We keep getting asked for a small filter-regulator with an oil-mist lubricator, to hang ahead of one air tool or a small machine. The buyers are garages and machine builders. Supply can reach 15 bar, where their compressors' relief valves are set, and if the regulator ever sticks, everything after it has to hold that too. It should take out water and any dirt over 25 µm, and set anything from 0 to 8 bar by hand with no more than 0.5 N m. The pressure must fall again when it's turned down, and the setting must lock with a small padlock (4.5 mm shackle). With 10 bar in and 6.3 set, I want 1,200 Nl/min for no more than 1 bar lost. Oil has to start feeding at 50 Nl/min, the user must see and adjust the rate, and a fill should be at least 30 ml. Water should run out by itself whenever the line is vented, and on demand under pressure.

Ports in and out are G1/4, plus a G1/8 at the front for a gauge, all ISO 228. Fitters pull the G1/4 fittings up to 10 N m. It hangs on two M4 wall screws or in our standard bracket, a 3 mm plate clamped on an M30 x 1.5 neck. There's room for 95 mm width, 50 mm depth and 225 mm height with everything at its highest. Keep it under 600 g dry. Expect 0 to 45 °C, with condensate and mineral oil about.

We'd make 50,000 a year, as a mid-priced product. We're a plastics moulder with our own bar lathes and no foundry. Our moulds take four side slides at most, and assembly is by hand, with nothing that needs skilled adjusting.

The designer's answer:

## What the pressures and flows ask for

- **Bowls:** 15 bar on the 31.4 mm seal bore gives 1.5 × 774 = 1,160 N on each bowl thread.
- **Ports:** 15 bar on a 19 mm spigot bore pulls with 1.5 × 284 = 425 N.
- **Lubricator lid:** 15 bar on a 30.2 mm bore lifts it with 1,070 N, or 270 N on each of four screws.
- **Oil:** it must climb about 134 mm from the strainer to the needle. That takes 0.134 × 870 × 9.81 = 1,140 Pa, or 11 mbar.

## Three jobs in 95 mm

| Choice | Taken | Weighed against it | Why it loses |
|---|---|---|---|
| Layout | Regulator above the filter in one 42 mm module, lubricator beside it | Three modules in a row | 126 mm wide at 42 mm each. At 31 mm each, two ports 12.5 mm deep leave 6 mm between them, less than the valve's 7.5 mm seat |
| Housing | Glass-filled nylon | Zinc casting | Adds about 5 g per cm³, so 18 cm³ over both bodies uses up the mass margin. It also needs a foundry |
| Pressure sensing | Rolling diaphragm | Piston with an O-ring | Every 10 N of seal friction is 0.28 bar of error on 363 mm² |
| Adjustment | Fixed-height screw, travelling nut | Rising screw | The knob would climb up to 10 mm, and 3 mm lock teeth couldn't mesh at every setting |
| Oil suction | Rubber flap behind a 7.2 mm throat | Fixed throat | See the oil section |

## Holding 6.3 bar while the air rushes through

The diaphragm rolls between an 18 mm piston and a 25 mm chamber. Its effective diameter is 21.5 mm and its area 363 mm². At 8 bar it pushes with 290 N; the valve spring adds 8 N. The adjusting spring has 2.4 mm wire, 14.6 mm outside diameter and five active coils, which gives 37 N/mm. Ten millimetres of nut travel squeezes it 9.3 mm, and (37 × 9.3 − 8) / 363 = 0.93 MPa, or about 9 bar.

The air path keeps nearly one area throughout. The poppet opens 1.3 mm clear of a 7.5 mm seat (31 mm²). A 7 mm throat round the rod's 3 mm waist leaves 31 mm², and the outlet window is 5.5 x 6 mm. A plain 4 mm rod would leave only 26 mm² in the throat.

Spring droop is the hard part. Full opening takes 1.5 mm, and (37 + 3.4) × 1.5 / 363 = 0.17 MPa, or 1.7 bar, which is over the whole allowance. A 12 N/mm spring would cut it to 0.6 bar, but needs 25 mm of compression and as many turns. Instead, the outlet jet draws on the chamber under the diaphragm through a slot beside it, so the valve opens further as flow rises. At 1,200 Nl/min the jet leaves at 83 m/s, worth 0.3 bar, so the valve mustn't need its full lift; what it does need has to be worked out. The joining nipple's 7.5 mm bore then turns jet speed back into pressure.

The poppet's tail slides in a sealed 6 mm guide with outlet pressure beneath it. This cancels 28 of the seat's 44 mm², so one bar of supply change shifts the outlet by about 0.04 bar.

When the knob is turned down, the diaphragm lifts its gasket off the rod and air leaves through a 1.5 mm hole. Fully backed off, the gasket stands 0.8 mm clear, so the outlet vents to zero.

## Setting by hand, locking by push

The screw is M6 x 1, left-handed so that clockwise drives the keyed nut down. At 300 N and a friction of 0.12, thread and thrust washer together need 300 × (0.16 + 0.37 + 0.63) = 350 N mm. That takes grease on both; above a friction of 0.18 they need over 500.

Pushed down, 24 teeth in the knob mesh with 24 on the bell. One step is 15°, or 0.04 bar. Lifting the knob 3 mm frees it. A steel plate drawn from the knob slides under the screw's head, blocks the lift and shows a 5 mm hole. The knob is 27.6 mm across, so the M30 nut passes over it.

## Oil at 50 Nl/min without choking 1,200

At 50 Nl/min and 6.3 bar, air crosses a 7.2 mm throat at 2.8 m/s, which is worth 35 Pa against the 1,140 needed. A fixed throat small enough would be 3 mm across and would choke well below 1,200 Nl/min. So a rubber tongue covers the throat to within 0.1 mm, except at its root. Air must pass that 1.7 mm² gap at 16 m/s, which starts the oil at about 12 Nl/min; allow up to 35. At higher flow the tongue bends away.

Oil rises through a strainer and check ball, then outside a clear tube to the needle. It drips inside the tube, where the drops can be counted. The lubricator's flange carries a guard round the dome, with a 10 mm window at front and back for the view and a gap for the fill plug.

## Letting the water out

Bowl pressure holds the drain shuttle shut against a 1.2 N spring. Below about 0.3 bar the spring wins. A quarter turn of the drain knob either holds the shuttle shut or frees it; once free, a push drains the bowl under pressure. It takes up to 44 N at 10 bar and 66 N at 15.

## Bodies that come out of a six-way mould

Two mould halves and four slides give six directions, so every passage runs along one of them. The bowl and baffle threads come from unscrewing cores, and the G1/8 ports are tapped afterwards. The G1/4 threads are in brass bushings with 24 mm hexagons that take the fitter's torque. Two 2.2 mm cross screws lie in a groove of each bushing and carry 213 N apiece. The nipple is held the same way at both ends.

| Pieces | Material | Process and what it asks |
|---|---|---|
| Bodies, flanges, bell, panel nut, jackets, fill plug | PA6-GF30 | Injection moulding; draft, cored pockets |
| Knob, diaphragm plate and retainer, vane ring, baffle plug, venturi, drain knob | Acetal | Injection moulding; no parting line across a seal |
| Bowls, sight dome, needle knob | PC | Injection moulding in polished tools; round corners, slow cooling for the dome's 6.5 mm lid |
| Bushings, nipple, adjusting screw and nut, push rod, poppet, drain shuttle, needle | Brass C360 | Turning; bushings and shuttle nickel-plated |
| Drip insert | Brass C260 | Turning; rim rolled over the needle's shoulder |
| Diaphragm, flap, poppet face | NBR | Rubber moulding; the diaphragm onto a formed fabric ply |
| Relief gasket | NBR | Stamped from sheet |
| Padlock plate | Galvanised steel DX51D | Stamped, one bend |
| Springs | Spring steel; stainless for valve and drain | Coiled |
| Suction and sight tubes | TPU | Cut from extruded tube |

Bought: screws, washers, O-rings, G1/8 plugs, check ball, strainer and the 20 µm cartridge.

## Order on the bench

1. Screw the poppet, spring, vane ring, cartridge and baffle plug in from below as one group.
2. Weld the retainer to the plate over diaphragm and gasket. Add the spring, then the bell with greased screw and nut already in it, the flange, the panel nut and the knob with its padlock plate.
3. Build the drain into its bowl, snap on the jacket and screw the bowl in.
4. Fit the lubricator's flap, venturi, suction tube and ball, then the finished dome, the flange with the guard, fill plug and bowl.
5. Join the modules on the nipple, push in the bushings, drive the cross screws and plug the spare ports. Nothing needs adjusting.

## Check against the brief

| Target | Verdict |
|---|---|
| 95 x 50 x 225 mm | Met: 84 x 43.6 x 201 mm, knob lifted |
| Under 600 g | About 510 g estimated, to be weighed; the nipple alone is about 60 g |
| 15 bar throughout, 0 to 45 °C | Sight dome estimated at 11.3 MPa against 14 if the regulator stays stuck, but not shown at its holes, nor are the bowls' necks shown to hold, see weak spots; all to be tested, with condensate and oil |
| 0 to 8 bar, falling when turned down | Met by calculation; reaches about 9 bar |
| 0.5 N m | About 0.35 at 8 bar if greased, to be tested |
| 4.5 mm shackle | Met: 5 mm hole |
| 25 µm | Met: 20 µm cartridge; ten vanes spin water out, how much is to be tested |
| 1,200 Nl/min for 1 bar | About 1,440 estimated, not shown until the valve's lift is worked out; to be tested |
| Oil from 50 Nl/min, visible and adjustable | Start at 12 to 35 estimated, to be tested; drops visible, needle adjusts |
| 30 ml fill | Met: 468 mm² at the bowl's narrow end × 74 mm = about 35 ml |
| Drain when vented and on demand | Provided, to be tested |
| Ports, M4 screws, bracket | Met: G1/4 in both bushings, G1/8 open at the regulator's front; 4.2 mm holes; the neck takes plates to 5 mm |
| 10 N m on fittings | To be tested |
| Four slides, hand assembly | Met, but the bench needs an ultrasonic welder for the retainer, a heater for the needle's head and a rolling tool for the drip insert |
| Mid price | Not costed; pieces and bench time to be priced at 50,000 a year |

**Weak spots**

- The sight dome is highly stressed, most of all where its lid bends. A 4.5 mm lid would bear an estimated 12.6 MPa at 8 bar and 24 at 15, against about 14 that polycarbonate bears for good in oil, and a regulator can stay stuck until someone notices. So the lid is 6.5 mm thick, and 15 bar gives 12.6 × 15 / 8 × (4.5 / 6.5)² = 11.3 MPa. At the dome's top the drip insert then pushes up with 125 N, which gives about 7 MPa in the 2.4 mm wall; 1.4 mm would bear about 14. These are estimates and don't show what the lid's holes add, so before release that must be worked out, and the dome must be kept at 15 bar in oil at 45 °C and burst-tested.
- The bowls' O-ring groove leaves only 1.1 mm of wall. Unsupported, it would bear 1.5 × 13.5 / 1.1 = 18 MPa at 15 bar. The O-ring passes pressure to its outside, but unless a stress calculation brings it under 14, the neck must be thicker.
- Solvents attack the clear pieces, so they must be kept away, which no garage manages every day. The bowls have jackets, and the dome, which would otherwise stand bare, has a guard. It is open at the windows, the fill plug and the top, so a warning against solvents must be moulded on, which isn't in the model yet; whether guard and jackets hold back a burst is to be tested.
- The oil bowl's air feed has no check valve, so the line must be vented before refilling. The moulded warning must say that too.

design.py (build123d, millimetres) builds the pieces and their assembly, and ends with product, the parts list, where each made piece names the folder of its shop programs. Its other words: bodies: what moves as one, the first standing still; joins: how the copies of a body hold; joints: a tree, each at 0 in the pose drawn; after: joints that move first; holds_by: the pair that keeps a setting, or hand, or load; stops: copies that meet at the end of a range; couples: gears, screws, belts and cables; followers: pushed along until they touch; springs: their two ends; order: each copy with the way it comes from, and how far; show: about six seconds of the product at work; stands: false if it is held, hung or bolted down; mounted: what a wall, door or bench holds; set: formed after fitting; bends: pressed aside as the other moves; limbs: a latch, tab or flap that bends as part of its piece; yearly: how many are made in a year; spec: the ratings, loads, sizes and flows of such a product; turn: leaves its place by turning; fills: oil, gas, sand, potting or vacuum in a vessel, not drawn. Part 1 of 3:

FILE: design.py
"""Filter-regulator with oil-mist lubricator, size 1: G1/4, 0 to 8 bar, 20 micron."""
from functools import cache
from math import copysign, cos, hypot, radians, sin, sqrt, tan

from build123d import *


DRAFT, DEEP_DRAFT = 0.6, 1  # degrees
WALL = 2
PLAY = 0.2  # between mouldings
EDGE, LEAD_IN, THREAD_START = 0.3, 0.8, 0.7  # chamfers
CORD, GLAND = 1.5, 1.15  # O-ring cord and the room it is squeezed into
FINE_CORD, FINE_GLAND, FINE_GROOVE = 1.2, 0.95, 1.6

# Bodies; heights count from the port axis
MODULE, PORT_HEIGHT = 42, 122
HALF = MODULE / 2
BODY_TOP, BODY_BOTTOM, BODY_CHAMFER = 16.5, -24.5, 2
PANEL_W, PANEL_Y, PANEL_TOP, PANEL_BOTTOM = 20.6, 21.8, 13.5, -13
STRIP_X, STRIP_W, STRIP_BOTTOM, RIBS, RIB_PITCH, RIB_ROOT, RIB_TIP = 11.3, 9.2, -20, 33, 1.1, 21.2, 21.6
POCKET_X, POCKET_TOP, POCKET_BOTTOM, PORT_BOSS_AF, SLEEVE_R, SOCKET_R = 13.3, 13.5, -22.2, 31, 3.15, 20.5
G14_D, G14_PITCH, G14_DRILL, G14_CHAMFER = 13.16, 1.337, 11.8, 0.6  # main ports, ISO 228 G1/4
G18_D, G18_PITCH, G18_DRILL, G18_DEPTH = 9.73, 0.907, 8.8, 8.5  # front and rear ports, ISO 228 G1/8
AUX_Z, AUX_SEAT_D, AUX_SEAT_Y, AUX_RELIEF_D, AUX_RELIEF_L = 5, 15.5, 19.3, 10, 0.9
DIAL_D, DIAL_Z, DIAL_DEPTH = 5, -19, 0.4  # recess of the mould's date insert
AUX_BOSS_D, AUX_PASSAGE_D, TAP_ROOM, CORING_X, CORING_Y = 13.6, 3.5, 1.5, (6.3, 11.8), (17.6, 18.8)
CORE_PINS, CORE_PIN_D = (32, 19), 3.4
CROSS_X, CROSS_Z, CROSS_HOLE_D = 17.75, 10.4, 4.6
CROSS_SEAT_Y, CROSS_END_Y, CROSS_CLEAR_D, CROSS_PILOT_D = -10.8, 12.5, 2.4, 1.75
MOUNT_X, MOUNT_Z, MOUNT_D = 16.75, -15.8, 4.2  # for M4 wall screws
SCREW_PITCH, SCREW_SEAT_D, SCREW_SEAT_DEPTH = 30, 5.9, 2.5
POST_D, POST_TOP, PILOT_D, PILOT_DEPTH, SCREW_CLEAR_D = 6.4, 20.8, 2.3, 7.5, 3.2
RING_R, RING_TOP, RECESS_R, CHAMBER_R, PORT_WALL_R = 16.7, 20.5, 15.1, 12.5, 11.3
BOWL_THREAD, BOWL_PITCH, CEILING, COLLAR_R, COLLAR_END = 34, 1.5, -19, 18.7, -32
BOWL_SEAL_D, BOWL_SEAL_AT, BOWL_THREAD_END, BOWL_NOSE = 31.4, 2, -23.8, 5
GALLERY_R, GALLERY_LOW, GALLERY_HIGH, INNER_X, INNER_Y = 14.4, -6.5, -1.5, 7, 8.2

# Port bushings and nipple; depths count from the body's end face
HEX_AF, BUSHING_L = 24, 12.5
HEX_L, LOCK_GROOVE_D, LOCK_GROOVE_W, CROSS_SCREW_D = 6.5, 18.5, 2.5, 2.2
LOCK_GROOVE_AT = HALF - CROSS_X - (LOCK_GROOVE_W - CROSS_SCREW_D) / 2  # the screws bear on its inner flank and hold the spigot home
SPIGOT_D, SPIGOT_BORE, SEAL_AT, SEAL_GROOVE_W, NIPPLE_BORE = 18.85, 19, 8.8, 2, 7.5
PLUG_D, PLUG_L, PLUG_KEY, PLUG_KEY_DEPTH, PLUG_GLAND_D = 15, 8, 3, 4, 13.4
PLUG_HEAD = PANEL_Y - AUX_SEAT_Y

# Flange, bell and panel nut
FLANGE_H, FLANGE_BEVEL_W, FLANGE_BEVEL_H, APRON_TOP, APRON_Y = 9.5, 3, 1.5, 6.7, 20.4
FLANGE_TOP = BODY_TOP + FLANGE_H
RIM_R, RIM_H, KEY_R, RIM_GATE_X = 18.3, 3, 4.2, 17.7
PANEL_THREAD, PANEL_PITCH = 30, 1.5  # panel mounting, ISO 261 M30 x 1.5
BELL_THREAD_TOP, BELL_SHOULDER, BELL_SHOULDER_R = 16, 18.5, 13.3
TOWER_R, BELL_ROOF, BELL_H, BELL_STOP = 10.5, 38, 42.5, 6
TEETH, TOOTH_ROOT_R, TOOTH_TIP_R, TOOTH_W, TOOTH_H, TOOTH_POINT, HUB_R = 24, 7.7, 9.2, 0.9, 3, 0.75, 6.6
FINGER_W, FINGER_ROOT, FINGER_BACK, SLIT = 4.5, 36, 9.1, 1.2
PANEL_NUT_AF, PANEL_NUT_D, PANEL_NUT_H, PANEL_NUT_BASE = 35, 37.5, 5.5, 1.8

# Knob and padlock plate
KNOB_Z, KNOB_R, KNOB_RIB_R, KNOB_RIBS, KNOB_NECK_R = 40.5, 13.1, 13.8, 8, 11.8
GRIP_TOP, NECK_BOTTOM, CAP_BOTTOM, CAP_TOP, BUTTON_R, DIMPLE_D, KNOB_H = 19.7, 22.7, 26, 31.8, 6.5, 2.5, 35.5
KNOB_BORE_R, KNOB_CEILING, BEAD, BEAD_Z, LIFT = 11.2, 28, 0.5, 1.4, 3
LOCK_W, LOCK_T, LOCK_Z, LOCK_FRONT, LOCK_TAB, LOCK_CORNER = 10.5, 1, 29.4, -13, 5.5, 2  # pushed in, it passes the panel nut's 28.38 core
LOCK_BACK, LOCK_TRAVEL, KEYHOLE_D, KEYSLOT_W, SHACKLE_D, SHACKLE_Y = 10.3, 7.5, 4.4, 2.8, 5, -7  # for shackles to 4.8

# Adjusting screw, nut and spring
SPINDLE_D, SPINDLE_PITCH, COLLAR_D, COLLAR_H, JOURNAL_D, DRIVE_AF = 6, 1, 12, 1.5, 9, 6.5  # M6 left-hand
DRIVE_FROM, DRIVE_TO, LOCK_NECK_D, LOCK_NECK_L, LOCK_HEAD_D, SPINDLE_TOP = 6, 13, 2.5, 2.5, 4, 17.5
THRUST_D, THRUST_BORE, THRUST_T = 15, 9.1, 0.5  # DIN 988 shim ring
NUT_AF, NUT_D, NUT_H, NUT_SPIGOT_D, NUT_SPIGOT_L, NUT_TRAVEL = 15, 16.8, 2.5, 9.5, 5.5, 10
STOP_THREAD, STOP_PITCH, STOP_L, STOP_TAPPED = 3, 0.5, 6, 6.5
WASHER_D, WASHER_BORE, WASHER_T = 7, 3.2, 0.5  # ISO 7089 M3
SPINDLE_RELIEF, SPINDLE_END = 2 * SPINDLE_PITCH, -NUT_H - NUT_SPIGOT_L - NUT_TRAVEL
KEYSLOT_L = LOCK_TRAVEL - (KEYSLOT_W - LOCK_NECK_D) / 2
SPINDLE_Z = RING_TOP + BELL_ROOF - THRUST_T - COLLAR_H
NUT_Z = SPINDLE_Z - NUT_H

# Diaphragm and valve
BEAD_H, BEAD_GLAND, BEAD_R, MEMBRANE, PLY, PISTON_R, FOLD_Z = 2, 1.6, 14.5, 1.05, 0.25, 9, 3.3
EYE_W, EYE_H, EYE_SQUEEZE, RETAINER_D, RETAINER_BORE = 1.4, 1, 0.3, 12, 5.2  # the bead round the diaphragm's hole, and what clamps it
STUD_D, STUD_L, PLATE_FLOOR, GASKET_D, GASKET_T, GASKET_LIP, RELIEF_D = 9, 4, 1.8, 6.4, 1.5, 0.8, 1.5
STROKE, BITE = 1.5, 0.2  # BITE: how far a seat sinks into its rubber
FREE_TRAVEL = 1  # backed off, the diaphragm holds the relief gasket off the rod, so that the outlet vents to zero
PLATE_TRAVEL, HEM_Z = FREE_TRAVEL + STROKE, BEAD_GLAND / 2
SEAT_Z, SEAT_D, SEAT_LAND, THROAT_D, THROAT_TOP, FUNNEL_H, VALVE_ROOM_R, VALVE_TOWER_R = -6, 7.5, 0.3, 7, 7.5, 2.2, 6.3, 8.5
INLET_X, WINDOW_BOTTOM, WINDOW_TOP, WELL_Y, ASPIRATOR_Z, ASPIRATOR_H, ASPIRATOR_DEPTH = -5, -3, 3, 5, 1, 2, 3
POPPET_D, POPPET_HEAD, POPPET_L, POPPET_NECK_D, POPPET_BORE, FACE_T = 9, 1.5, 10, 4.5, 2.4, 1.2
GUIDE_D, TAIL_D, TAIL_SEAL_D, TAIL_SEAL_AT = 6, 5.7, 4, 7.5
ROD_D, ROD_GUIDE_D, ROD_FOOT_D, ROD_FOOT, BALANCE_D, BALANCE_CROSS_D, BALANCE_Z = 4, 4.25, 2.41, 3, 1.2, 1, 1.5
ROD_WAIST_D, ROD_WAIST_L = 3, 9.5  # leaves the throat open round the rod
DIAPHRAGM_Z = RING_TOP - BEAD_GLAND
PLATE_Z = DIAPHRAGM_Z + FREE_TRAVEL + MEMBRANE
GASKET_Z = PLATE_Z - STUD_L + GASKET_LIP
ROD_Z = SEAT_Z + BITE
POPPET_Z = ROD_Z - FACE_T
ROD_L = GASKET_Z - FREE_TRAVEL + BITE - ROD_Z

# Filter
BAFFLE_THREAD, BAFFLE_PITCH, BAFFLE_THREAD_L, STEM_R, GUIDE_TOP, GUIDE_FLOOR = 14, 1, 8, 4.2, -10.5, -27
BAFFLE_R, BAFFLE_SKIRT, BAFFLE_RING_R, WING_H = 11.8, 4.5, 5.6, 11
VANES, VANE_RING_H, VANE_H, VANE_W, VANE_R, VANE_GATE_X = 10, 6, 3, 1.8, 13.1, 12.7
CARTRIDGE_D, CARTRIDGE_BORE, CARTRIDGE_L, CARTRIDGE_NIP = 19, 15, 22, 0.3
BAFFLE_RING_Z = CEILING - 2  # what stands out of the body centres the vane ring
BAFFLE_THREAD_TOP = BAFFLE_RING_Z + BAFFLE_THREAD_L  # the plug seats on this shoulder, not on the cartridge
VANE_Z = CEILING - VANE_RING_H
BAFFLE_Z = VANE_Z - CARTRIDGE_L + CARTRIDGE_NIP

# Bowls and jackets; heights count from the top of the bowl's grip
BOWL_Z, GRIP_R, GRIP_H, FLUTES, FLUTE_R, FLUTE_DEPTH = -93, 20.5, 12, 8, 22, 1
BOWL_BORE_R, BOWL_WALL, BOWL_FLOOR, BOWL_FLOOR_T = 13.5, 3, -4, 3.6
BOWL_H = CEILING - BOWL_Z
JACKET_R, PAD_Y, PAD_W, PAD_RUN_OUT = 20.3, 20.5, 16, 3.5
JACKET_BORE_R, TAB_Y, BARB_R, CATCH_R, CATCH_W, CATCH_H = 17.8, 19.1, 17.5, 17.1, 8, 1.2
JACKET_H = BODY_BOTTOM - BOWL_Z - PLAY
WINDOW_W, WINDOW_H, WINDOW_Z, WINDOW_R, WINDOW_BEVEL = 12, 32, 24.5, 2, 0.8

# Drain
DRAIN_D, DRAIN_H, DRAIN_RIBS, WAIST_FROM, WAIST_TO, WAIST_D = 15, 13, 48, 2, 5, 13
DRAIN_TOP, DRAIN_MOUTH_D, DRAIN_HUB_D, WEB_BOTTOM, WEB_TOP = 17.5, 10.5, 7, 2, 7
DRAIN_TURN, DRAIN_TRAVEL, CAM_Z, CAM_RAMP, LUG_W, LUG_R = 90, 1.5, 16, 5.6, 2, 6.7
SPOUT_D, DRAIN_BORE, DRAIN_SEAT_D, DRAIN_SEAT_H, DRAIN_WELL, BOWL_ANGLE = 10.3, 6, 7.5, 1.3, 8, 8
SHUTTLE_D, SHUTTLE_HEAD, SHUTTLE_NECK_D, SHUTTLE_COLLAR_D, SHUTTLE_COLLAR_END, SHUTTLE_STEM_D = 9, 1.5, 4.3, 5.5, -2.3, 3.5
DRAIN_Z = -PORT_HEIGHT
SHUTTLE_Z = BOWL_Z + BOWL_FLOOR - DRAIN_SEAT_H + FINE_GROOVE
DRAIN_SPRING_Z = BOWL_Z + BOWL_FLOOR - DRAIN_WELL
SPOUT_END = DRAIN_Z + WEB_TOP + 2 * DRAIN_TRAVEL - BOWL_Z  # the lifted knob's hub stays clear of it

# Lubricator
DISC_R, DISC_TOP, DOME_X, FILL_X = 15, 27.5, 6.7, -8
DISC_T, SKIRT_L, SKIRT_BORE_R, DRIP_D, FEED_D = 6.5, 4, 12.3, 2, 1  # the lid's thickness keeps it under 12 MPa at 15 bar
SKIRT_LEAD_L, SKIRT_LEAD_ANGLE = 0.7, 20  # lead-in for the disc's O-ring, ISO 3601-2
DISC_H, RECESS_FLOOR = DISC_TOP - RING_TOP, RING_TOP - SKIRT_L - PLAY
PEDESTAL, PEDESTAL_R, PEDESTAL_SEAL_Z, PEDESTAL_CORE, PEDESTAL_CORE_D = (4.9, 0.9), 6.6, 18.1, (1.5, -0.5), 3.2
PEDESTAL_BORE_R, WEB_Z = PEDESTAL_R + FINE_GLAND, BODY_TOP - WALL
RISER, RISER_D, RISER_TOP, SUMP_Z = (4.3, 6.1), 2.1, 11.5, 8.5
CAGE, CAGE_D, BALL_D, BALL_LIFT = (3.5, 4.6), 3.5, 3, 1.5
BALL_Z = DISC_TOP - DISC_T - BALL_LIFT - BALL_D / 2
TUBE_D, TUBE_WALL, TUBE_L, TUBE_TOP, TUBE_SOCKET_D = 4, 0.75, 77, -11, 3.6
STRAINER_D, STRAINER_BORE, STRAINER_L, STRAINER_GRIP = 6.5, 3.7, 8, 4
VENTURI_D, VENTURI_L, VENTURI_THROAT, DUCT_D, SWING_D, FLARE_FROM, FLARE_TO = 14, 3.4, 7.2, 8, 10.4, -1, 2
VENTURI_MOUTH, VENTURI_GATE_X = 11, 6.5
FLAP_T, FLAP_BORE, TONGUE_D, TONGUE_T, TONGUE_ROOT_W, TONGUE_SWING = 2.5, 11.5, VENTURI_THROAT - PLAY, 2, 5, 50
FLAP_X = BUSHING_L - HALF + VENTURI_L
DOME_R, DOME_TOP_R, DOME_CONE_FROM, DOME_CONE_TO, DOME_H, DOME_BLEND = 8.1, 7.5, 13, 22.5, 24.5, 2
DOME_BORE, DOME_LIP = 10.3, 1.5
GUARD_BORE_R, GUARD_TOP, GUARD_WINDOW_W = 9.2, 51, 10
INSERT_Z, INSERT_D, INSERT_WAIST_D, INSERT_STEP, INSERT_SEAL_Z, NOZZLE_D, NOZZLE_L = 40, 10.1, 9.4, 4.5, 8.7, 2.6, 6
INSERT_AF, NEEDLE_BORE, NEEDLE_BORE_L, OIL_HOLE_D, OIL_HOLE_Z, NOZZLE_BORE = 8, 5, 5.2, 1.2, 1.6, 1.6
ROLLED_D, ROLLED_BORE, ROLLED_T, ROLLED_Z, UNROLLED_H = 6, 3.8, 0.5, 12.2, 13.2  # the rim that keeps the needle in
ORIFICE_D, ORIFICE_Z, ORIFICE_L, PIN_D, PIN_TIP_D, PIN_L = 2, 0.5, 3, 1.99, 1.88, 2.2  # the metering pin tapers by 3 degrees
INSERT_H = DISC_TOP + DOME_H - INSERT_Z
NEEDLE_THREAD, NEEDLE_PITCH, NEEDLE_OPEN, NEEDLE_TRAVEL, NEEDLE_SEAL_AT = 4, 0.5, 0.1, 2, 3.7
NEEDLE_Z, NEEDLE_HEAD_D, NEEDLE_HEAD_H, OIL_KNOB_H = 52.4, 7, 4.8, 4.4
NEEDLE_SHANK_D, NEEDLE_NECK_D, NEEDLE_NECK_L, NEEDLE_THREAD_FROM, NEEDLE_THREAD_TO, INSERT_THREAD_END = 4.9, 3.5, 3, -10, -6.5, 1.4
NEEDLE_SHOULDER = INSERT_Z + ROLLED_Z - NEEDLE_TRAVEL + NEEDLE_OPEN - NEEDLE_Z
NEEDLE_RELIEF = (3.3, (NEEDLE_THREAD_TO - NEEDLE_BORE_L) / 2, 1.3)  # diameter, middle and width
NEEDLE_NECK = (NEEDLE_NECK_D, NEEDLE_SHOULDER + NEEDLE_NECK_L / 2, NEEDLE_NECK_L)
SIGHT_D, SIGHT_BORE, SIGHT_SPIGOT_D, SIGHT_SPIGOT_L = 8, 5.5, 6, 3
SIGHT_L = INSERT_Z - RING_TOP
FILL_D, FILL_HEAD, FIN_H, FIN_T, FIN_GAP, FILL_ANGLE = 12.6, 1.3, 4.2, 1.8, 1.6, 52
FILL_THREAD, FILL_PITCH, FILL_L, FILL_GLAND_D, BLEED_D, BLEED_Z = 8, 1, 8, 11.7, 2, -2.7

# Springs: wire, outside diameter, active coils, fitted length, preload travel
MAIN_SPRING = (2.4, 14.6, 5, NUT_Z - PLATE_Z - PLATE_FLOOR, 0.15)  # 37 N/mm
VALVE_SPRING = (0.7, 5.4, 6, POPPET_Z - POPPET_L - GUIDE_FLOOR, 2.5)
DRAIN_SPRING = (0.4, 5.4, 6, SHUTTLE_Z + SHUTTLE_COLLAR_END - DRAIN_SPRING_Z, 4)

CORNERS = [(x * SCREW_PITCH / 2, y * SCREW_PITCH / 2) for x in (-1, 1) for y in (-1, 1)]
CROSS_PLACES = [(x * CROSS_X, z * CROSS_Z) for x in (-1, 1) for z in (-1, 1)]
AUX_SEATS = [Plane((0, side * AUX_SEAT_Y, AUX_Z), (1, 0, 0), (0, side, 0)) for side in (-1, 1)]
CUT = Mode.SUBTRACT


def lean(height, angle=DRAFT):
    """What the draft takes off a wall of this height."""
    return abs(height) * tan(radians(angle))


def level(z, x=0, y=0):
    return Plane((x, y, z))


def revolved(profile, plane=Plane.XY, mode=Mode.ADD):
    """Revolves (radius, height) points about the plane's normal; a third number rounds that corner."""
    with BuildSketch(Plane(plane.origin, plane.x_dir, -plane.y_dir)) as section:
        Polygon(*[point[:2] for point in profile], align=None)
        for r, z, radius in (point for point in profile if len(point) == 3):
            fillet(section.vertices().sort_by_distance((r, z))[0], radius)
    revolve(section.sketch, Axis(plane.origin, plane.z_dir), mode=mode)


def rod(d, length, plane=Plane.XY, taper=0, mode=Mode.ADD):
    """A round boss or hole that starts on the plane and narrows by the taper."""
    end = d / 2 - lean(length, taper)
    revolved([(0, 0), (d / 2, 0), (end, length), (0, length)], plane, mode)


def block(x0, x1, y0, y1, start, stop, mode=Mode.ADD, corner=0.8):
    """An upright drafted block with round corners, widest at its start."""
    with BuildSketch(level(start, (x0 + x1) / 2, (y0 + y1) / 2)) as outline:
        RectangleRounded(abs(x1 - x0), abs(y1 - y0), corner)
    extrude(outline.sketch, stop - start, taper=DRAFT, mode=mode)


def gate_flat(x):
    split(bisect_by=Plane.YZ.offset(x), keep=Keep.BOTTOM)  # keeps the gate's vestige clear of the bore round the piece


def ring(d, bore, length):
    with BuildPart() as piece:
        revolved([(bore / 2, 0), (d / 2, 0), (d / 2, length), (bore / 2, length)])
    return piece.part


def grooved(d, root_d, middle, width):
    """The four corners of a groove, rising."""
    low, high = middle - width / 2, middle + width / 2
    return [(d / 2, low), (root_d / 2, low), (root_d / 2, high), (d / 2, high)]


def both_sides(shape):
    return [shape, Rot(0, 0, 180) * shape]


@cache
def end_hollows():
    """The lightening pockets and the bushing's seat in a body's +x end."""
    end, depth = Plane.YZ.offset(HALF), HALF - POCKET_X
    with BuildPart() as hollow:
        with BuildSketch(end), Locations((0, (POCKET_TOP + POCKET_BOTTOM) / 2)):
            Rectangle(MODULE - 2 * WALL, POCKET_TOP - POCKET_BOTTOM)
        extrude(amount=-depth, taper=DRAFT)
        with BuildSketch(Plane.YZ.offset(POCKET_X)) as boss:
            RegularPolygon(PORT_BOSS_AF / 2 + lean(depth), 6, major_radius=False)
            fillet(boss.vertices(), 3)
        extrude(amount=depth, taper=DRAFT, mode=CUT)
        with BuildSketch(Plane.XZ):  # sleeves round the cross and wall holes
            for x, z in ((CROSS_X, CROSS_Z), (CROSS_X, -CROSS_Z), (MOUNT_X, MOUNT_Z)):
                with Locations((x, z)):
                    Circle(SLEEVE_R)
                    Polygon((0, -SLEEVE_R), (0, SLEEVE_R), (-x, SLEEVE_R + lean(x)), (-x, -SLEEVE_R - lean(x)), align=None)
        extrude(amount=HALF, both=True, mode=CUT)
        rod(2 * SOCKET_R, PANEL_BOTTOM - BODY_BOTTOM, level(BODY_BOTTOM), mode=CUT)
        with BuildSketch(end):
            RegularPolygon((HEX_AF + PLAY) / 2, 6, major_radius=False)
        extrude(amount=-HEX_L, taper=DRAFT)
        r = SPIGOT_BORE / 2
        revolved([(0, -HEX_L), (r + LEAD_IN / 2, -HEX_L), (r, -HEX_L - LEAD_IN), (r, -BUSHING_L), (0, -BUSHING_L)], end)
        rod(DIAL_D, SOCKET_R - DIAL_DEPTH - HALF, Plane((HALF, 0, DIAL_Z), z_dir=(1, 0, 0)))
    return hollow.part


@cache
def face_hollows(aux_end):
    """The holes that open to a body's front and back, as moulded; the ports' passages stop at aux_end from the middle."""
    with BuildPart() as hollow:
        for seat in AUX_SEATS:
            for d, depth in ((AUX_SEAT_D, PLUG_HEAD), (AUX_RELIEF_D, -AUX_RELIEF_L), (AUX_PASSAGE_D, aux_end - AUX_SEAT_Y)):
                rod(d, depth, seat)
            rod(G18_DRILL, -G18_DEPTH - TAP_ROOM, seat, DRAFT)
        for x, z in CROSS_PLACES:
            steps = ((CROSS_HOLE_D, -PANEL_Y, CROSS_SEAT_Y), (CROSS_CLEAR_D, CROSS_SEAT_Y, 0), (CROSS_PILOT_D, 0, CROSS_END_Y), (CROSS_HOLE_D, PANEL_Y, CROSS_END_Y))
            for d, start, stop in steps:
                rod(d, stop - start, Plane((x, start, z), z_dir=(0, 1, 0)), DRAFT * (d == CROSS_HOLE_D))
        for x in (-MOUNT_X, MOUNT_X):
            mouth = MOUNT_D / 2 + lean(PANEL_Y) / 2
            revolved([(0, -PANEL_Y), (mouth, -PANEL_Y), (MOUNT_D / 2, 0), (mouth, PANEL_Y), (0, PANEL_Y)], Plane((x, 0, MOUNT_Z), z_dir=(0, 1, 0)))
    return hollow.part


@cache
def top_coring():
    (near, far), (deep, shallow) = CORING_X, CORING_Y
    with BuildPart() as coring:  # evens the walls under the flange
        with BuildSketch(level(BODY_TOP)) as wells:
            with GridLocations(near + far, 0, 2, 1):
                Rectangle(far - near, 2 * deep)
            Circle(RING_R + 0.1, mode=CUT)
            fillet(wells.vertices(), 1)
        extrude(amount=CEILING + 2 * WALL - BODY_TOP, taper=DRAFT)
        block(-far + 1, far - 1, -shallow, shallow, BODY_TOP, AUX_Z + AUX_SEAT_D / 2)
        rod(2 * RING_R, AUX_Z - BODY_TOP, level(BODY_TOP), -DRAFT, CUT)
        for place in GridLocations(*CORE_PINS, 2, 2):
            rod(CORE_PIN_D, POCKET_TOP + PLAY - BODY_TOP, Plane(place).offset(BODY_TOP), DRAFT)
    return coring.part


@cache
def top_chamber():
    with BuildPart() as chamber:  # its floor follows the ports
        rod(2 * CHAMBER_R + 1, AUX_Z - RING_TOP, level(RING_TOP), DRAFT)
        rod(2 * PORT_WALL_R, MODULE, Plane.YZ.offset(-HALF), mode=CUT)
        rod(AUX_BOSS_D, MODULE, Plane((0, -HALF, AUX_Z - PLAY), z_dir=(0, 1, 0)), mode=CUT)
    return chamber.part


@cache
def tab_pocket():
    """The recess for the jacket's tab, cored on behind the panel."""
    with BuildPart() as pocket:
        x = PANEL_W / 2 + PLAY
        block(-x, x, TAB_Y - PLAY, PANEL_Y + 1, BODY_BOTTOM, PANEL_BOTTOM, corner=0.2)
        block(-x + WALL, x - WALL, TAB_Y - PLAY, PAD_Y, BODY_BOTTOM, AUX_Z - AUX_SEAT_D / 2 - 3, corner=0.4)
    return pocket.part


def gallery_floor():
    """The room over the bowl, up to the ports."""
    with BuildSketch(level(CEILING)) as outline:
        Rectangle(2 * (HALF - HEX_L - 1.5), MODULE)
    extrude(outline.sketch, GALLERY_LOW - CEILING, taper=DRAFT)
    rod(2 * PORT_WALL_R, MODULE, Plane.YZ.offset(-HALF), mode=CUT)


def tap_aux_ports():
    for seat in AUX_SEATS:
        rod(G18_D, -G18_DEPTH, seat, mode=CUT)
        rod(G18_DRILL, -G18_DEPTH - TAP_ROOM, seat, mode=CUT)


@cache
def body_shell():
    """What both bodies share."""
    with BuildPart() as body:
        with BuildSketch(Plane.YZ) as section:
            with Locations((0, (BODY_TOP + BODY_BOTTOM) / 2)):
                Rectangle(MODULE, BODY_TOP - BODY_BOTTOM)
            chamfer(section.vertices().group_by(Axis.Y)[0], BODY_CHAMFER)
        extrude(amount=HALF, both=True)
        with Locations((0, 0, (PANEL_TOP + PANEL_BOTTOM) / 2)):
            Box(PANEL_W, 2 * PANEL_Y, PANEL_TOP - PANEL_BOTTOM)
        ribs = [(RIB_TIP if k % 2 else RIB_ROOT, STRIP_BOTTOM + k * RIB_PITCH / 2) for k in range(2 * RIBS + 1)]
        with BuildSketch(Plane.YZ.offset(STRIP_X), Plane.YZ.offset(-STRIP_X - STRIP_W)):
            Polygon((HALF, STRIP_BOTTOM), *ribs, (HALF, ribs[-1][1]), align=None)
            mirror(about=Plane.YZ)
        extrude(amount=STRIP_W)
        with Locations([(0, side * (APRON_Y - PLAY + 1), BODY_TOP) for side in (-1, 1)]):  # recesses for the flange's aprons
            Box(PANEL_W + 2 * PLAY, 2, 2 * (BODY_TOP - PANEL_TOP), mode=CUT)
        add([top_coring(), *both_sides(tab_pocket())], mode=CUT)
        rod(2 * COLLAR_R, COLLAR_END - BODY_BOTTOM, level(BODY_BOTTOM), DEEP_DRAFT)
        rod(2 * RING_R, RING_TOP - BODY_TOP, level(BODY_TOP), DRAFT)
        with BuildSketch(level(BODY_TOP)):  # ribs from the ring to the posts
            for angle in (45, -45):
                Rectangle(SCREW_PITCH * sqrt(2), 3, rotation=angle)
        extrude(amount=3)
        for corner in CORNERS:
            rod(POST_D, POST_TOP - BODY_TOP, level(BODY_TOP, *corner), DRAFT)
            rod(PILOT_D, -PILOT_DEPTH, level(POST_TOP, *corner), mode=CUT)
        r, seal = BOWL_THREAD / 2, BOWL_SEAL_D / 2  # the bowl seals in a plain bore past its thread
        revolved([(0, COLLAR_END), (r, COLLAR_END), (r, BOWL_THREAD_END), (seal, BOWL_THREAD_END + 1), (seal, CEILING), (0, CEILING)], mode=CUT)
        add([top_chamber(), *both_sides(end_hollows()), face_hollows(WELL_Y + 1)], mode=CUT)
    return body.part


@cache
def regulator_passages():
    """The inlet recess and the outlet window."""
    floor = HALF - BUSHING_L
    with BuildPart() as inlet:
        with BuildSketch(Plane.YZ.offset(-floor)):
            Circle(SPIGOT_BORE / 2 - 1)
            split(bisect_by=Plane((0, WINDOW_BOTTOM, 0), z_dir=(0, 1, 0)))
        extrude(amount=floor + INLET_X, taper=DRAFT)
    with BuildPart() as outlet:
        with BuildSketch(Plane.YZ.offset(floor)), Locations((0, WINDOW_BOTTOM)):
            RectangleRounded(THROAT_D - 1.5, WINDOW_TOP - WINDOW_BOTTOM, 1, align=(Align.CENTER, Align.MIN))
        extrude(amount=1.5 - floor, taper=DRAFT)
        with BuildSketch(Plane.YZ.offset(floor)), Locations((0, ASPIRATOR_Z)):  # the outlet jet draws on the wells, which offsets the spring's droop
            SlotOverall(2 * (INNER_Y - 1), ASPIRATOR_H)
        extrude(amount=-ASPIRATOR_DEPTH, taper=DRAFT)
    return inlet.part, outlet.part


def make_regulator_body(tapped=True):
    with BuildPart() as gallery:  # leads the inlet air round the valve tower down to the bowl
        gallery_floor()
        block(-INNER_X, INNER_X, -HALF, HALF, CEILING, GALLERY_HIGH)
        block(SEAL_AT + SEAL_GROOVE_W - HALF, INLET_X - 0.3, -PORT_WALL_R + 1, PORT_WALL_R - 1, CEILING, 1)
        rod(2 * GALLERY_R, THROAT_TOP - CEILING, level(CEILING), DRAFT, Mode.INTERSECT)
        rod(2 * VALVE_TOWER_R, THROAT_TOP - CEILING, level(CEILING), -DRAFT, CUT)
    with BuildPart() as body:
        add(body_shell())
        rod(2 * RECESS_R, -BEAD_GLAND, level(RING_TOP), mode=CUT)
        rod(STUD_D, PLATE_Z - STUD_L - PLATE_TRAVEL - SUMP_Z, level(SUMP_Z), DRAFT)  # rod guide and stroke stop
        add([gallery.part, *regulator_passages()], mode=CUT)
        seat, throat, guide = SEAT_D / 2, THROAT_D / 2, ROD_GUIDE_D / 2
        revolved([(0, CEILING), (BAFFLE_THREAD / 2, CEILING), (BAFFLE_THREAD / 2, BAFFLE_THREAD_TOP), (VALVE_ROOM_R, BAFFLE_THREAD_TOP),
                  (VALVE_ROOM_R - 0.1, SEAT_Z + 1), (throat + 1.2, SEAT_Z + 1), (seat + SEAT_LAND, SEAT_Z), (seat, SEAT_Z), (throat, SEAT_Z + 1),
                  (throat - lean(THROAT_TOP - SEAT_Z), THROAT_TOP), (guide, THROAT_TOP + FUNNEL_H), (guide, GASKET_Z), (0, GASKET_Z)], mode=CUT)  # a funnel leads the rod into its guide
        for side in (-1, 1):  # wells that bring the outlet pressure to the diaphragm and the gauge ports
            block(INLET_X + 1.5, INNER_X, side * WELL_Y, side * INNER_Y, BODY_TOP, GALLERY_HIGH + WALL, CUT)
        if tapped:
            tap_aux_ports()
    return body.part


@cache
def lubricator_passages():
    """The venturi's seat with room for the flap to swing, and the duct behind it."""
    floor, shoulder, swing = HALF - BUSHING_L, FLAP_X + TONGUE_T, SWING_D / 2
    with BuildPart() as inlet:
        rod(SPIGOT_BORE - 1, floor - INNER_X, Plane.YZ.offset(-floor))
        rod(VENTURI_D + PLAY, floor + shoulder, Plane.YZ.offset(-floor), DRAFT)
        revolved([(0, shoulder), (swing + lean(FLARE_FROM - shoulder), shoulder), (swing, FLARE_FROM), (DUCT_D / 2, FLARE_TO), (0, FLARE_TO)], Plane.YZ)
    with BuildPart() as outlet:
        rod(DUCT_D, floor - FLARE_TO, Plane.YZ.offset(FLARE_TO), -DRAFT)
    return inlet.part, outlet.part


@cache
def riser():
    with BuildPart() as hole:
        rod(RISER_D, TUBE_TOP - RISER_TOP, level(RISER_TOP, *RISER), -DRAFT)
    return hole.part


@cache
def filling_channel():
    with BuildPart() as hole:
        block(AUX_PASSAGE_D / 2 + 1, INNER_X - PLAY, -DUCT_D / 2 - 1, -INNER_Y, GALLERY_LOW, RISER_TOP)
    return hole.part


def sight_spigot(way):
    """What each end of the sight tube is pushed onto, from its tip."""
    r = SIGHT_SPIGOT_D / 2
    return [(r - EDGE, way * SIGHT_SPIGOT_L), (r, way * (SIGHT_SPIGOT_L - LEAD_IN)), (r, 0)]


def make_lubricator_body(tapped=True):
    with BuildPart() as gallery:
        gallery_floor()
        for side in (-1, 1):
            block(1.5 - INNER_X, INNER_X, side * (VENTURI_D / 2 + 1.5), side * HALF, CEILING, GALLERY_HIGH)
            block(0, INNER_X, side * (DUCT_D / 2 + WALL), side * HALF, CEILING, GALLERY_HIGH)
        block(FLARE_FROM - EDGE, INNER_X - PLAY, -HALF, HALF, CEILING, GALLERY_LOW)
        rod(2 * GALLERY_R, -CEILING, level(CEILING), DRAFT, Mode.INTERSECT)
        rod(TUBE_D + 2.6, -CEILING, level(CEILING, *RISER), -DRAFT, CUT)
    with BuildPart() as body:
        add(body_shell())
        recess = DISC_R + 0.15
        revolved([(0, WEB_Z), (RECESS_R - GLAND, WEB_Z), (RECESS_R - GLAND, RECESS_FLOOR), (RECESS_R, RECESS_FLOOR),
                  (recess, RING_TOP - LEAD_IN), (recess + LEAD_IN / 2, RING_TOP), (0, RING_TOP)], mode=CUT)
        block(1.5 - INNER_X, INNER_X, -INNER_Y - PLAY, INNER_Y + PLAY, BODY_TOP, SUMP_Z, CUT)
        (x, y), foot, ledge = PEDESTAL, PEDESTAL_BORE_R - 0.15, PEDESTAL_SEAL_Z - FINE_GROOVE / 2  # the pedestal closes the dome from below
        revolved([(0, AUX_Z), (foot + lean(ledge - AUX_Z), AUX_Z), (foot, ledge), (PEDESTAL_R, ledge), (PEDESTAL_R, RING_TOP - EDGE), (PEDESTAL_R - EDGE / 2, RING_TOP), (0, RING_TOP)], level(0, x, y))
        block(x, POCKET_X - PLAY, y - 5, y + 5, AUX_Z, WEB_Z)  # a web ties it to the wall
        rod(TUBE_D + 2 * WALL, RISER_TOP + 1 - AUX_Z, level(AUX_Z, *RISER), DRAFT)
        revolved([(0, SIGHT_SPIGOT_L), *sight_spigot(1), (0, 0)], level(RING_TOP, DOME_X))
        add([gallery.part, end_hollows(), face_hollows(0), riser(), *lubricator_passages()], mode=CUT)
        rod(PEDESTAL_CORE_D, SUMP_Z + 1 - RING_TOP, level(RING_TOP, *PEDESTAL_CORE), DRAFT, CUT)
        rod(DRIP_D, RING_TOP + SIGHT_SPIGOT_L, level(0, DOME_X), -DEEP_DRAFT, CUT)
        cage, inlet, apex = CAGE_D / 2, RISER_D / 2, BALL_Z - BALL_D / sqrt(2)
        revolved([(0, SUMP_Z), (inlet, SUMP_Z), (inlet + 0.1, apex + inlet + 0.1), (cage, apex + cage), (cage, RING_TOP), (0, RING_TOP)], level(0, *CAGE), CUT)
        revolved([(0, CEILING), (TUBE_D / 2, CEILING), (TUBE_SOCKET_D / 2 + lean(TUBE_TOP - CEILING), CEILING + LEAD_IN), (TUBE_SOCKET_D / 2, TUBE_TOP), (0, TUBE_TOP)], level(0, *RISER), CUT)
        add(filling_channel(), mode=CUT)
        rod(FEED_D, -CEILING, level(CEILING, -INNER_X - 0.75), mode=CUT)  # air feed to the bowl, an eighth of what the fill plug bleeds off
        if tapped:
            tap_aux_ports()
    return body.part


def make_flange():
    with BuildPart() as flange:
        with BuildSketch():
            RectangleRounded(MODULE, MODULE, 0.5)
        extrude(amount=FLANGE_H, taper=DRAFT)
        with BuildSketch(Plane.YZ):
            Polygon((HALF - FLANGE_BEVEL_W, FLANGE_H), (HALF, FLANGE_H - FLANGE_BEVEL_H), (HALF, FLANGE_H), align=None)
            mirror(about=Plane.YZ)
        extrude(amount=HALF, both=True, mode=CUT)
        hem = PANEL_TOP - BODY_TOP
        with BuildSketch(Plane.YZ):  # aprons
            Polygon((APRON_Y, hem), (PANEL_Y, hem), (PANEL_Y - lean(APRON_TOP - hem), APRON_TOP - 1), (APRON_Y, APRON_TOP + 0.5), align=None)
            mirror(about=Plane.YZ)
        extrude(amount=PANEL_W / 2, both=True)
        inside = HALF - WALL
        block(-inside, inside, -inside, inside, 0, POST_TOP - BODY_TOP, CUT)
        with BuildSketch():  # keyed seat for the rim of bell or disc
            Circle(RIM_R + PLAY)
            with Locations(CORNERS):
                Circle(KEY_R, mode=CUT)
        extrude(amount=RING_TOP + RIM_H - BODY_TOP, mode=CUT)
        rod(PANEL_THREAD + 2 * PLAY, FLANGE_H, mode=CUT)
        with Locations(level(FLANGE_H)), Locations(CORNERS):
            CounterBoreHole(SCREW_CLEAR_D / 2, SCREW_SEAT_D / 2, SCREW_SEAT_DEPTH)
    return flange.part


def make_guard_flange():
    """The lubricator's flange, with a guard round the sight dome."""
    base, foot, top = (z - BODY_TOP for z in (FLANGE_TOP - 1, DISC_TOP + DOME_BLEND, GUARD_TOP))
    r, slope = GUARD_BORE_R, lean(top - base)
    with BuildPart() as guard:
        revolved([(r, base), (r + WALL + slope, base), (r + WALL, top), (r + slope, top)], level(0, DOME_X))
        rod(2 * DISC_R + 3 * PLAY, foot, mode=CUT)  # clears the dome's lid
        rod(FILL_D + 2 * WALL, -top, level(top, FILL_X), DRAFT, CUT)  # room for the fill plug
        with BuildSketch(Plane.XZ), Locations((DOME_X, FLANGE_H)):  # windows on the falling drops, front and back
            RectangleRounded(GUARD_WINDOW_W, 2 * (INSERT_Z - FLANGE_TOP), 2)
        extrude(amount=HALF, both=True, mode=CUT)
    with BuildPart() as flange:
        add(make_flange())
        add(guard.part)
    return flange.part


def spigot_profile():
    """Outside of a bushing or half a nipple, from the body's end face inward."""
    r, corner = SPIGOT_D / 2, HEX_AF * 0.6
    return [(corner, 0), *grooved(2 * corner, LOCK_GROOVE_D, LOCK_GROOVE_AT, LOCK_GROOVE_W), (corner, HEX_L), (r, HEX_L),
            *grooved(SPIGOT_D, SPIGOT_BORE - 2 * GLAND, SEAL_AT, SEAL_GROOVE_W), (r, BUSHING_L - LEAD_IN), (r - LEAD_IN / 2, BUSHING_L)]


def hexagon(af, low, high, mode=Mode.ADD):
    with BuildSketch(level(low)) as outline:
        RegularPolygon(af / 2, 6, major_radius=False)
    extrude(outline.sketch, high - low, mode=mode)


def make_port_bushing():
    with BuildPart() as bushing:
        r = G14_D / 2
        revolved([(r, G14_CHAMFER), (r + G14_CHAMFER, 0), *spigot_profile(), (r, BUSHING_L)])
        hexagon(HEX_AF, 0, BUSHING_L, Mode.INTERSECT)
    return bushing.part


def make_nipple():
    """Its bore is the aspirator's mixing tube: the outlet jet regains its pressure there."""
    with BuildPart() as nipple:
        revolved([(NIPPLE_BORE / 2, 0), *spigot_profile(), (NIPPLE_BORE / 2, BUSHING_L)])
        hexagon(HEX_AF, 0, BUSHING_L, Mode.INTERSECT)
        mirror(about=Plane.XY)
    return nipple.part


def make_port_plug():
    with BuildPart() as plug:
        r, head, gland = G18_D / 2, PLUG_D / 2, PLUG_GLAND_D / 2
        revolved([(0, -PLUG_L), (r - THREAD_START, -PLUG_L), (r, THREAD_START - PLUG_L), (r, GLAND), (gland, GLAND), (gland, 0),
                  (head, 0), (head, PLUG_HEAD - EDGE), (head - EDGE, PLUG_HEAD), (0, PLUG_HEAD)])
        hexagon(PLUG_KEY, PLUG_HEAD - PLUG_KEY_DEPTH, PLUG_HEAD, CUT)
    return plug.part


def keyed_rim(z):
    """The rim that the flange clamps; its notches key it against turning."""
    with BuildSketch(level(z)) as outline:
        Circle(RIM_R)
        with Locations(CORNERS):
            Circle(KEY_R + PLAY, mode=CUT)
        gate_flat(RIM_GATE_X)
    extrude(outline.sketch, RIM_H)


def lock_teeth(start, tip, near, far, turn, mode=Mode.ADD):
    """A ring of radial teeth; their pointed ends turn knob and bell into mesh."""
    r, shoulder = TOOTH_W / 2, tip + copysign(TOOTH_POINT, start - tip)
    root = r + lean(shoulder - start)
    with BuildSketch(*[Plane.YZ.rotated((0, 0, (k + turn) * 360 / TEETH)).offset(near) for k in range(TEETH)]) as sections:
        Polygon((root, start), (r, shoulder), (0, tip), (-r, shoulder), (-root, start), align=None)
    extrude(sections.sketch, far - near, mode=mode)


@cache
def bell_hollow():
    with BuildPart() as hollow:
        revolved([(0, 0), (CHAMBER_R, 0), (CHAMBER_R - lean(BELL_THREAD_TOP), BELL_THREAD_TOP, 1), (0, BELL_THREAD_TOP)])
        with BuildSketch(level(BELL_THREAD_TOP)), PolarLocations(CHAMBER_R + 0.5, 6, 30):  # ribs that stop the diaphragm plate
            Rectangle(5, 1.6, align=(Align.MAX, Align.CENTER))
        extrude(amount=BELL_STOP - BELL_THREAD_TOP, taper=DRAFT, mode=CUT)
        with BuildSketch(level(BELL_THREAD_TOP)):  # keyway of the nut
            RegularPolygon((NUT_AF + PLAY) / 2 + lean(BELL_ROOF - BELL_THREAD_TOP), 6, major_radius=False)
            SlotOverall(2 * FINGER_BACK, FINGER_W + WALL)  # the fingers flex clear of the nut
        extrude(amount=BELL_ROOF - BELL_THREAD_TOP, taper=DRAFT)
    return hollow.part


def make_bell():
    r, bead, tip = PANEL_THREAD / 2, KNOB_Z + BEAD_Z - RING_TOP, KNOB_BORE_R - 0.1
    finger_end = KNOB_Z - RING_TOP
    root, lifted = TOWER_R - 0.5, bead + LIFT
    with BuildPart() as detents:  # on the fingers; the knob's bead rests under them or over them
        revolved([(root, bead - 0.5), (tip, bead + 0.6), (tip, lifted - 0.6), (root, lifted + 0.5)])
        Box(MODULE, FINGER_W, 2 * BELL_H, mode=Mode.INTERSECT)
    with BuildPart() as barbs:  # the knob snaps on over them, and they end its lift
        revolved([(root, lifted + 0.6), (tip, lifted + 0.6), (tip, lifted + 1), (root, lifted + 4)])
        Box(FINGER_W, MODULE, 2 * BELL_H, mode=Mode.INTERSECT)
    with BuildPart() as turn:  # the panel thread shows above the nut; under it, it is drawn plain
        with BuildLine():
            Helix(PANEL_PITCH, PANEL_PITCH, r)
        with BuildSketch(Plane.XZ):
            Polygon((r - 0.8, -0.15), (r + 0.1, -0.67), (r + 0.1, 0.67), (r - 0.8, 0.15), align=None)
        sweep(is_frenet=True)
    with BuildPart() as bell:
        keyed_rim(0)
        revolved([(0, 0), (r, 0), (r, BELL_THREAD_TOP), (BELL_SHOULDER_R, BELL_SHOULDER), (TOWER_R, BELL_SHOULDER), (TOWER_R, BELL_ROOF),
                  (TOWER_R - 1.2, BELL_ROOF + WALL), (TOOTH_ROOT_R, BELL_ROOF + WALL), (TOOTH_ROOT_R, BELL_H), (0, BELL_H)])
        lock_teeth(BELL_ROOF + WALL, BELL_ROOF + WALL + TOOTH_H, TOOTH_ROOT_R - EDGE, TOOTH_TIP_R, 0.5)
        add(bell_hollow(), mode=CUT)
        rod(JOURNAL_D + PLAY, BELL_H, mode=CUT)
        with BuildSketch(Plane.YZ), Locations((0, FINGER_ROOT)):  # slits free two spring fingers and vent the bell
            Rectangle(FINGER_W + 2 * SLIT, FINGER_ROOT - finger_end + SLIT, align=(Align.CENTER, Align.MAX))
            Rectangle(FINGER_W, FINGER_ROOT - finger_end, align=(Align.CENTER, Align.MAX), mode=CUT)
        extrude(amount=r, both=True, mode=CUT)
        add([detents.part, barbs.part])
        for k in range(4):
            add(Pos(0, 0, FLANGE_TOP + PANEL_NUT_H - RING_TOP + (k - 0.5) * PANEL_PITCH) * turn.part, mode=CUT)
    return bell.part


def make_panel_nut():
    with BuildPart() as nut:
        with BuildSketch(level(PANEL_NUT_BASE)):
            RegularPolygon(PANEL_NUT_AF / 2, 8, major_radius=False)
        extrude(amount=PANEL_NUT_H - PANEL_NUT_BASE, taper=DRAFT)
        rod(MODULE, PANEL_NUT_BASE)
        r, bore = PANEL_NUT_D / 2, PANEL_THREAD / 2
        revolved([(bore, 0), (r, 0), (r - 0.1, PANEL_NUT_H - 0.4), (r - 1, PANEL_NUT_H), (bore, PANEL_NUT_H)], mode=Mode.INTERSECT)
    return nut.part


@cache
def knob_hollow():
    hub, teeth, neck = RING_TOP + BELL_H - KNOB_Z, RING_TOP + BELL_ROOF + WALL + 0.3 - KNOB_Z, KNOB_NECK_R - 1.7
    with BuildPart() as hollow:
        r = KNOB_BORE_R
        revolved([(0, 0), (r, 0), (r, BEAD_Z - 0.7), (r - BEAD, BEAD_Z - 0.2), (r - BEAD, BEAD_Z + 0.2), (r, BEAD_Z + 0.7),
                  (r - lean(GRIP_TOP), GRIP_TOP - 1), (neck, NECK_BOTTOM - 1), (neck - 0.1, KNOB_CEILING), (0, KNOB_CEILING)])
        rod(2 * HUB_R, hub - KNOB_CEILING, level(KNOB_CEILING), DRAFT, CUT)
        lock_teeth(KNOB_CEILING, teeth, TOOTH_ROOT_R + EDGE, KNOB_BORE_R, 0, CUT)
        with BuildSketch(level(hub)):  # slides on the screw's square
            Rectangle(DRIVE_AF + 2 * PLAY, DRIVE_AF + 2 * PLAY)
        extrude(amount=LOCK_Z - hub, taper=DRAFT)
        rod(LOCK_HEAD_D + 2 * FINE_CORD, LOCK_T + FINE_GLAND, level(LOCK_Z))  # for the O-ring that brakes the padlock plate
        rod(KEYHOLE_D + PLAY, SPINDLE_Z + SPINDLE_TOP + 0.5 - KNOB_Z - LOCK_Z, level(LOCK_Z))
    return hollow.part


def make_knob():
    with BuildPart() as knob:
        with BuildSketch():
            RegularPolygon(KNOB_R, 2 * KNOB_RIBS)
            with PolarLocations(KNOB_RIB_R, KNOB_RIBS):  # the ribs' flanks slope so that two slides draw off them
                Polygon((0, -0.9), (0, 0.9), (-2, 3), (-2, -3), align=None)
        extrude(amount=KNOB_H)
        out, crown = KNOB_RIB_R + 0.3, CAP_TOP + 0.4
        with BuildSketch(Plane.XZ):
            with BuildLine():
                Polyline((0, KNOB_H), (0, 0), (out, 0), (out, GRIP_TOP - 0.4), (KNOB_R - 0.4, GRIP_TOP), (KNOB_NECK_R, NECK_BOTTOM),
                         (KNOB_NECK_R, CAP_BOTTOM - 0.5), (out, CAP_BOTTOM), (out, CAP_TOP - 0.5), (KNOB_R - 0.4, CAP_TOP), (BUTTON_R, crown))
                TangentArc((0, KNOB_H), (BUTTON_R, crown), tangent=(1, 0))
            make_face()
        revolve(axis=Axis.Z, mode=Mode.INTERSECT)
        add(knob_hollow(), mode=CUT)
        rod(DIMPLE_D, -EDGE, level(KNOB_H), mode=CUT)
        with BuildSketch(Plane.XZ.offset(-LOCK_BACK)), Locations((0, LOCK_Z)):  # slot for the padlock plate
            Rectangle(LOCK_W + PLAY, LOCK_T + PLAY, align=(Align.CENTER, Align.MIN))
        extrude(amount=2 * KNOB_R, mode=CUT)
        with Locations((0, -KNOB_R, NECK_BOTTOM)):  # nail notch behind its tab
            Box(2.5, 5, LOCK_Z - NECK_BOTTOM, align=(Align.CENTER, Align.CENTER, Align.MIN), mode=CUT)
        flat = LOCK_FRONT + LOCK_T + PLAY
        with BuildSketch(Plane.YZ):  # recess for its tab
            Polygon((-out, NECK_BOTTOM), (flat, NECK_BOTTOM), (flat, LOCK_Z - 1), (flat + 1, LOCK_Z), (flat, LOCK_Z), (flat, KNOB_H), (-out, KNOB_H), align=None)
        extrude(amount=(LOCK_W + PLAY) / 2, both=True, mode=CUT)
    return knob.part


def make_padlock_plate():
    """Drawn out, its keyhole slot passes under the adjusting screw's head, so that the knob can't be lifted."""
    with BuildPart() as plate:
        inner, end = LOCK_FRONT + LOCK_T, LOCK_T - LOCK_TAB
        with BuildSketch(Plane.YZ) as section:
            Polygon((LOCK_BACK, 0), (LOCK_BACK, LOCK_T), (LOCK_FRONT, LOCK_T), (LOCK_FRONT, end), (inner, end), (inner, 0), align=None)
            fillet(section.vertices().sort_by_distance((inner, 0))[0], LOCK_T)
            fillet(section.vertices().sort_by_distance((LOCK_FRONT, LOCK_T))[0], 2 * LOCK_T)
        extrude(amount=LOCK_W / 2, both=True)
        fillet(plate.edges().filter_by(Axis.Y).group_by(Axis.Z)[0], LOCK_CORNER)
        with BuildSketch():
            Circle(KEYHOLE_D / 2)
            SlotCenterPoint((0, KEYSLOT_L / 2), (0, 0), KEYSLOT_W)
            with Locations((0, SHACKLE_Y)):
                Circle(SHACKLE_D / 2)
        extrude(amount=LOCK_T, mode=CUT)
    return plate.part


def make_adjusting_screw():
    r, core, head, neck_top = SPINDLE_D / 2, SPINDLE_D / 2 - THREAD_START, LOCK_HEAD_D / 2, DRIVE_TO + LOCK_NECK_L
    with BuildPart() as screw:
        revolved([(0, SPINDLE_END), (core, SPINDLE_END), (r, SPINDLE_END + THREAD_START), (r, -SPINDLE_RELIEF), (core, -SPINDLE_RELIEF), (core, 0), (0, 0)])
        rod(COLLAR_D, COLLAR_H)
        rod(JOURNAL_D, DRIVE_TO)
        rod(LOCK_NECK_D, neck_top)
        revolved([(0, neck_top), (head, neck_top), (head, SPINDLE_TOP - EDGE), (head - EDGE, SPINDLE_TOP), (0, SPINDLE_TOP)])
        with BuildSketch(level(DRIVE_FROM)):
            Circle(JOURNAL_D)
            Rectangle(DRIVE_AF, DRIVE_AF, mode=CUT)
        extrude(amount=DRIVE_TO - DRIVE_FROM, mode=CUT)
        rod(STOP_THREAD, STOP_TAPPED, level(SPINDLE_END), mode=CUT)
        rod(STOP_THREAD - STOP_PITCH, STOP_TAPPED + TAP_ROOM, level(SPINDLE_END), mode=CUT)
    return screw.part


def make_adjusting_nut():
    with BuildPart() as nut:
        hexagon(NUT_AF, 0, NUT_H)
        rod(NUT_D, NUT_H, mode=Mode.INTERSECT)
        rod(NUT_SPIGOT_D, -NUT_SPIGOT_L)
        Hole(SPINDLE_D / 2)
    return nut.part


def make_spring(wire, outer, coils, fitted, preload):
    return ring(outer, outer - 2 * wire, fitted)


def fold_line(depth):
    """The diaphragm's upper face, or a line so far under it, from the hole to the rim."""
    hole, inner, outer, edge = STUD_D / 2 + depth, PISTON_R + depth, CHAMBER_R - depth, BEAD_R - depth
    floor, rim = FREE_TRAVEL + MEMBRANE - depth, BEAD_GLAND - depth
    Polyline((hole, HEM_Z), (hole, floor), (inner, floor), (inner, FOLD_Z))
    ThreePointArc((inner, FOLD_Z), ((inner + outer) / 2, FOLD_Z + (outer - inner) / 2), (outer, FOLD_Z))
    Polyline((outer, FOLD_Z), (outer, rim), (edge, rim), (edge, HEM_Z))


def make_diaphragm_ply():
    """Polyester fabric on the spring's side; it carries the pressure across the fold, and is turned down into both beads."""
    with BuildPart() as ply:
        with BuildSketch(Plane.XZ):
            with BuildLine():
                for depth, hem in ((0, STUD_D / 2), (PLY, BEAD_R - PLY)):
                    fold_line(depth)
                    Line((hem, HEM_Z), (hem + PLY, HEM_Z))
            make_face()
        revolve(axis=Axis.Z)
    return ply.part

def make_diaphragm():
    """The rolling diaphragm's rubber, moulded onto the ply."""
    hole, eye, foot = STUD_D / 2 - EYE_SQUEEZE, FREE_TRAVEL - EYE_H, BEAD_GLAND - BEAD_H
    inner, outer = PISTON_R + MEMBRANE, CHAMBER_R - MEMBRANE
    with BuildPart() as diaphragm:
        with BuildSketch(Plane.XZ):
            with BuildLine():
                fold_line(PLY)
                Polyline((STUD_D / 2 + PLY, HEM_Z), (hole, HEM_Z), (hole, eye), (hole + EYE_W, eye), (hole + EYE_W, FREE_TRAVEL), (inner, FREE_TRAVEL), (inner, FOLD_Z))
                ThreePointArc((inner, FOLD_Z), ((inner + outer) / 2, FOLD_Z + (outer - inner) / 2), (outer, FOLD_Z))
                Polyline((outer, FOLD_Z), (outer, BEAD_GLAND - MEMBRANE), (CHAMBER_R, foot), (BEAD_R, foot), (BEAD_R, HEM_Z), (BEAD_R - PLY, HEM_Z))
            make_face()
        revolve(axis=Axis.Z)
    return diaphragm.part
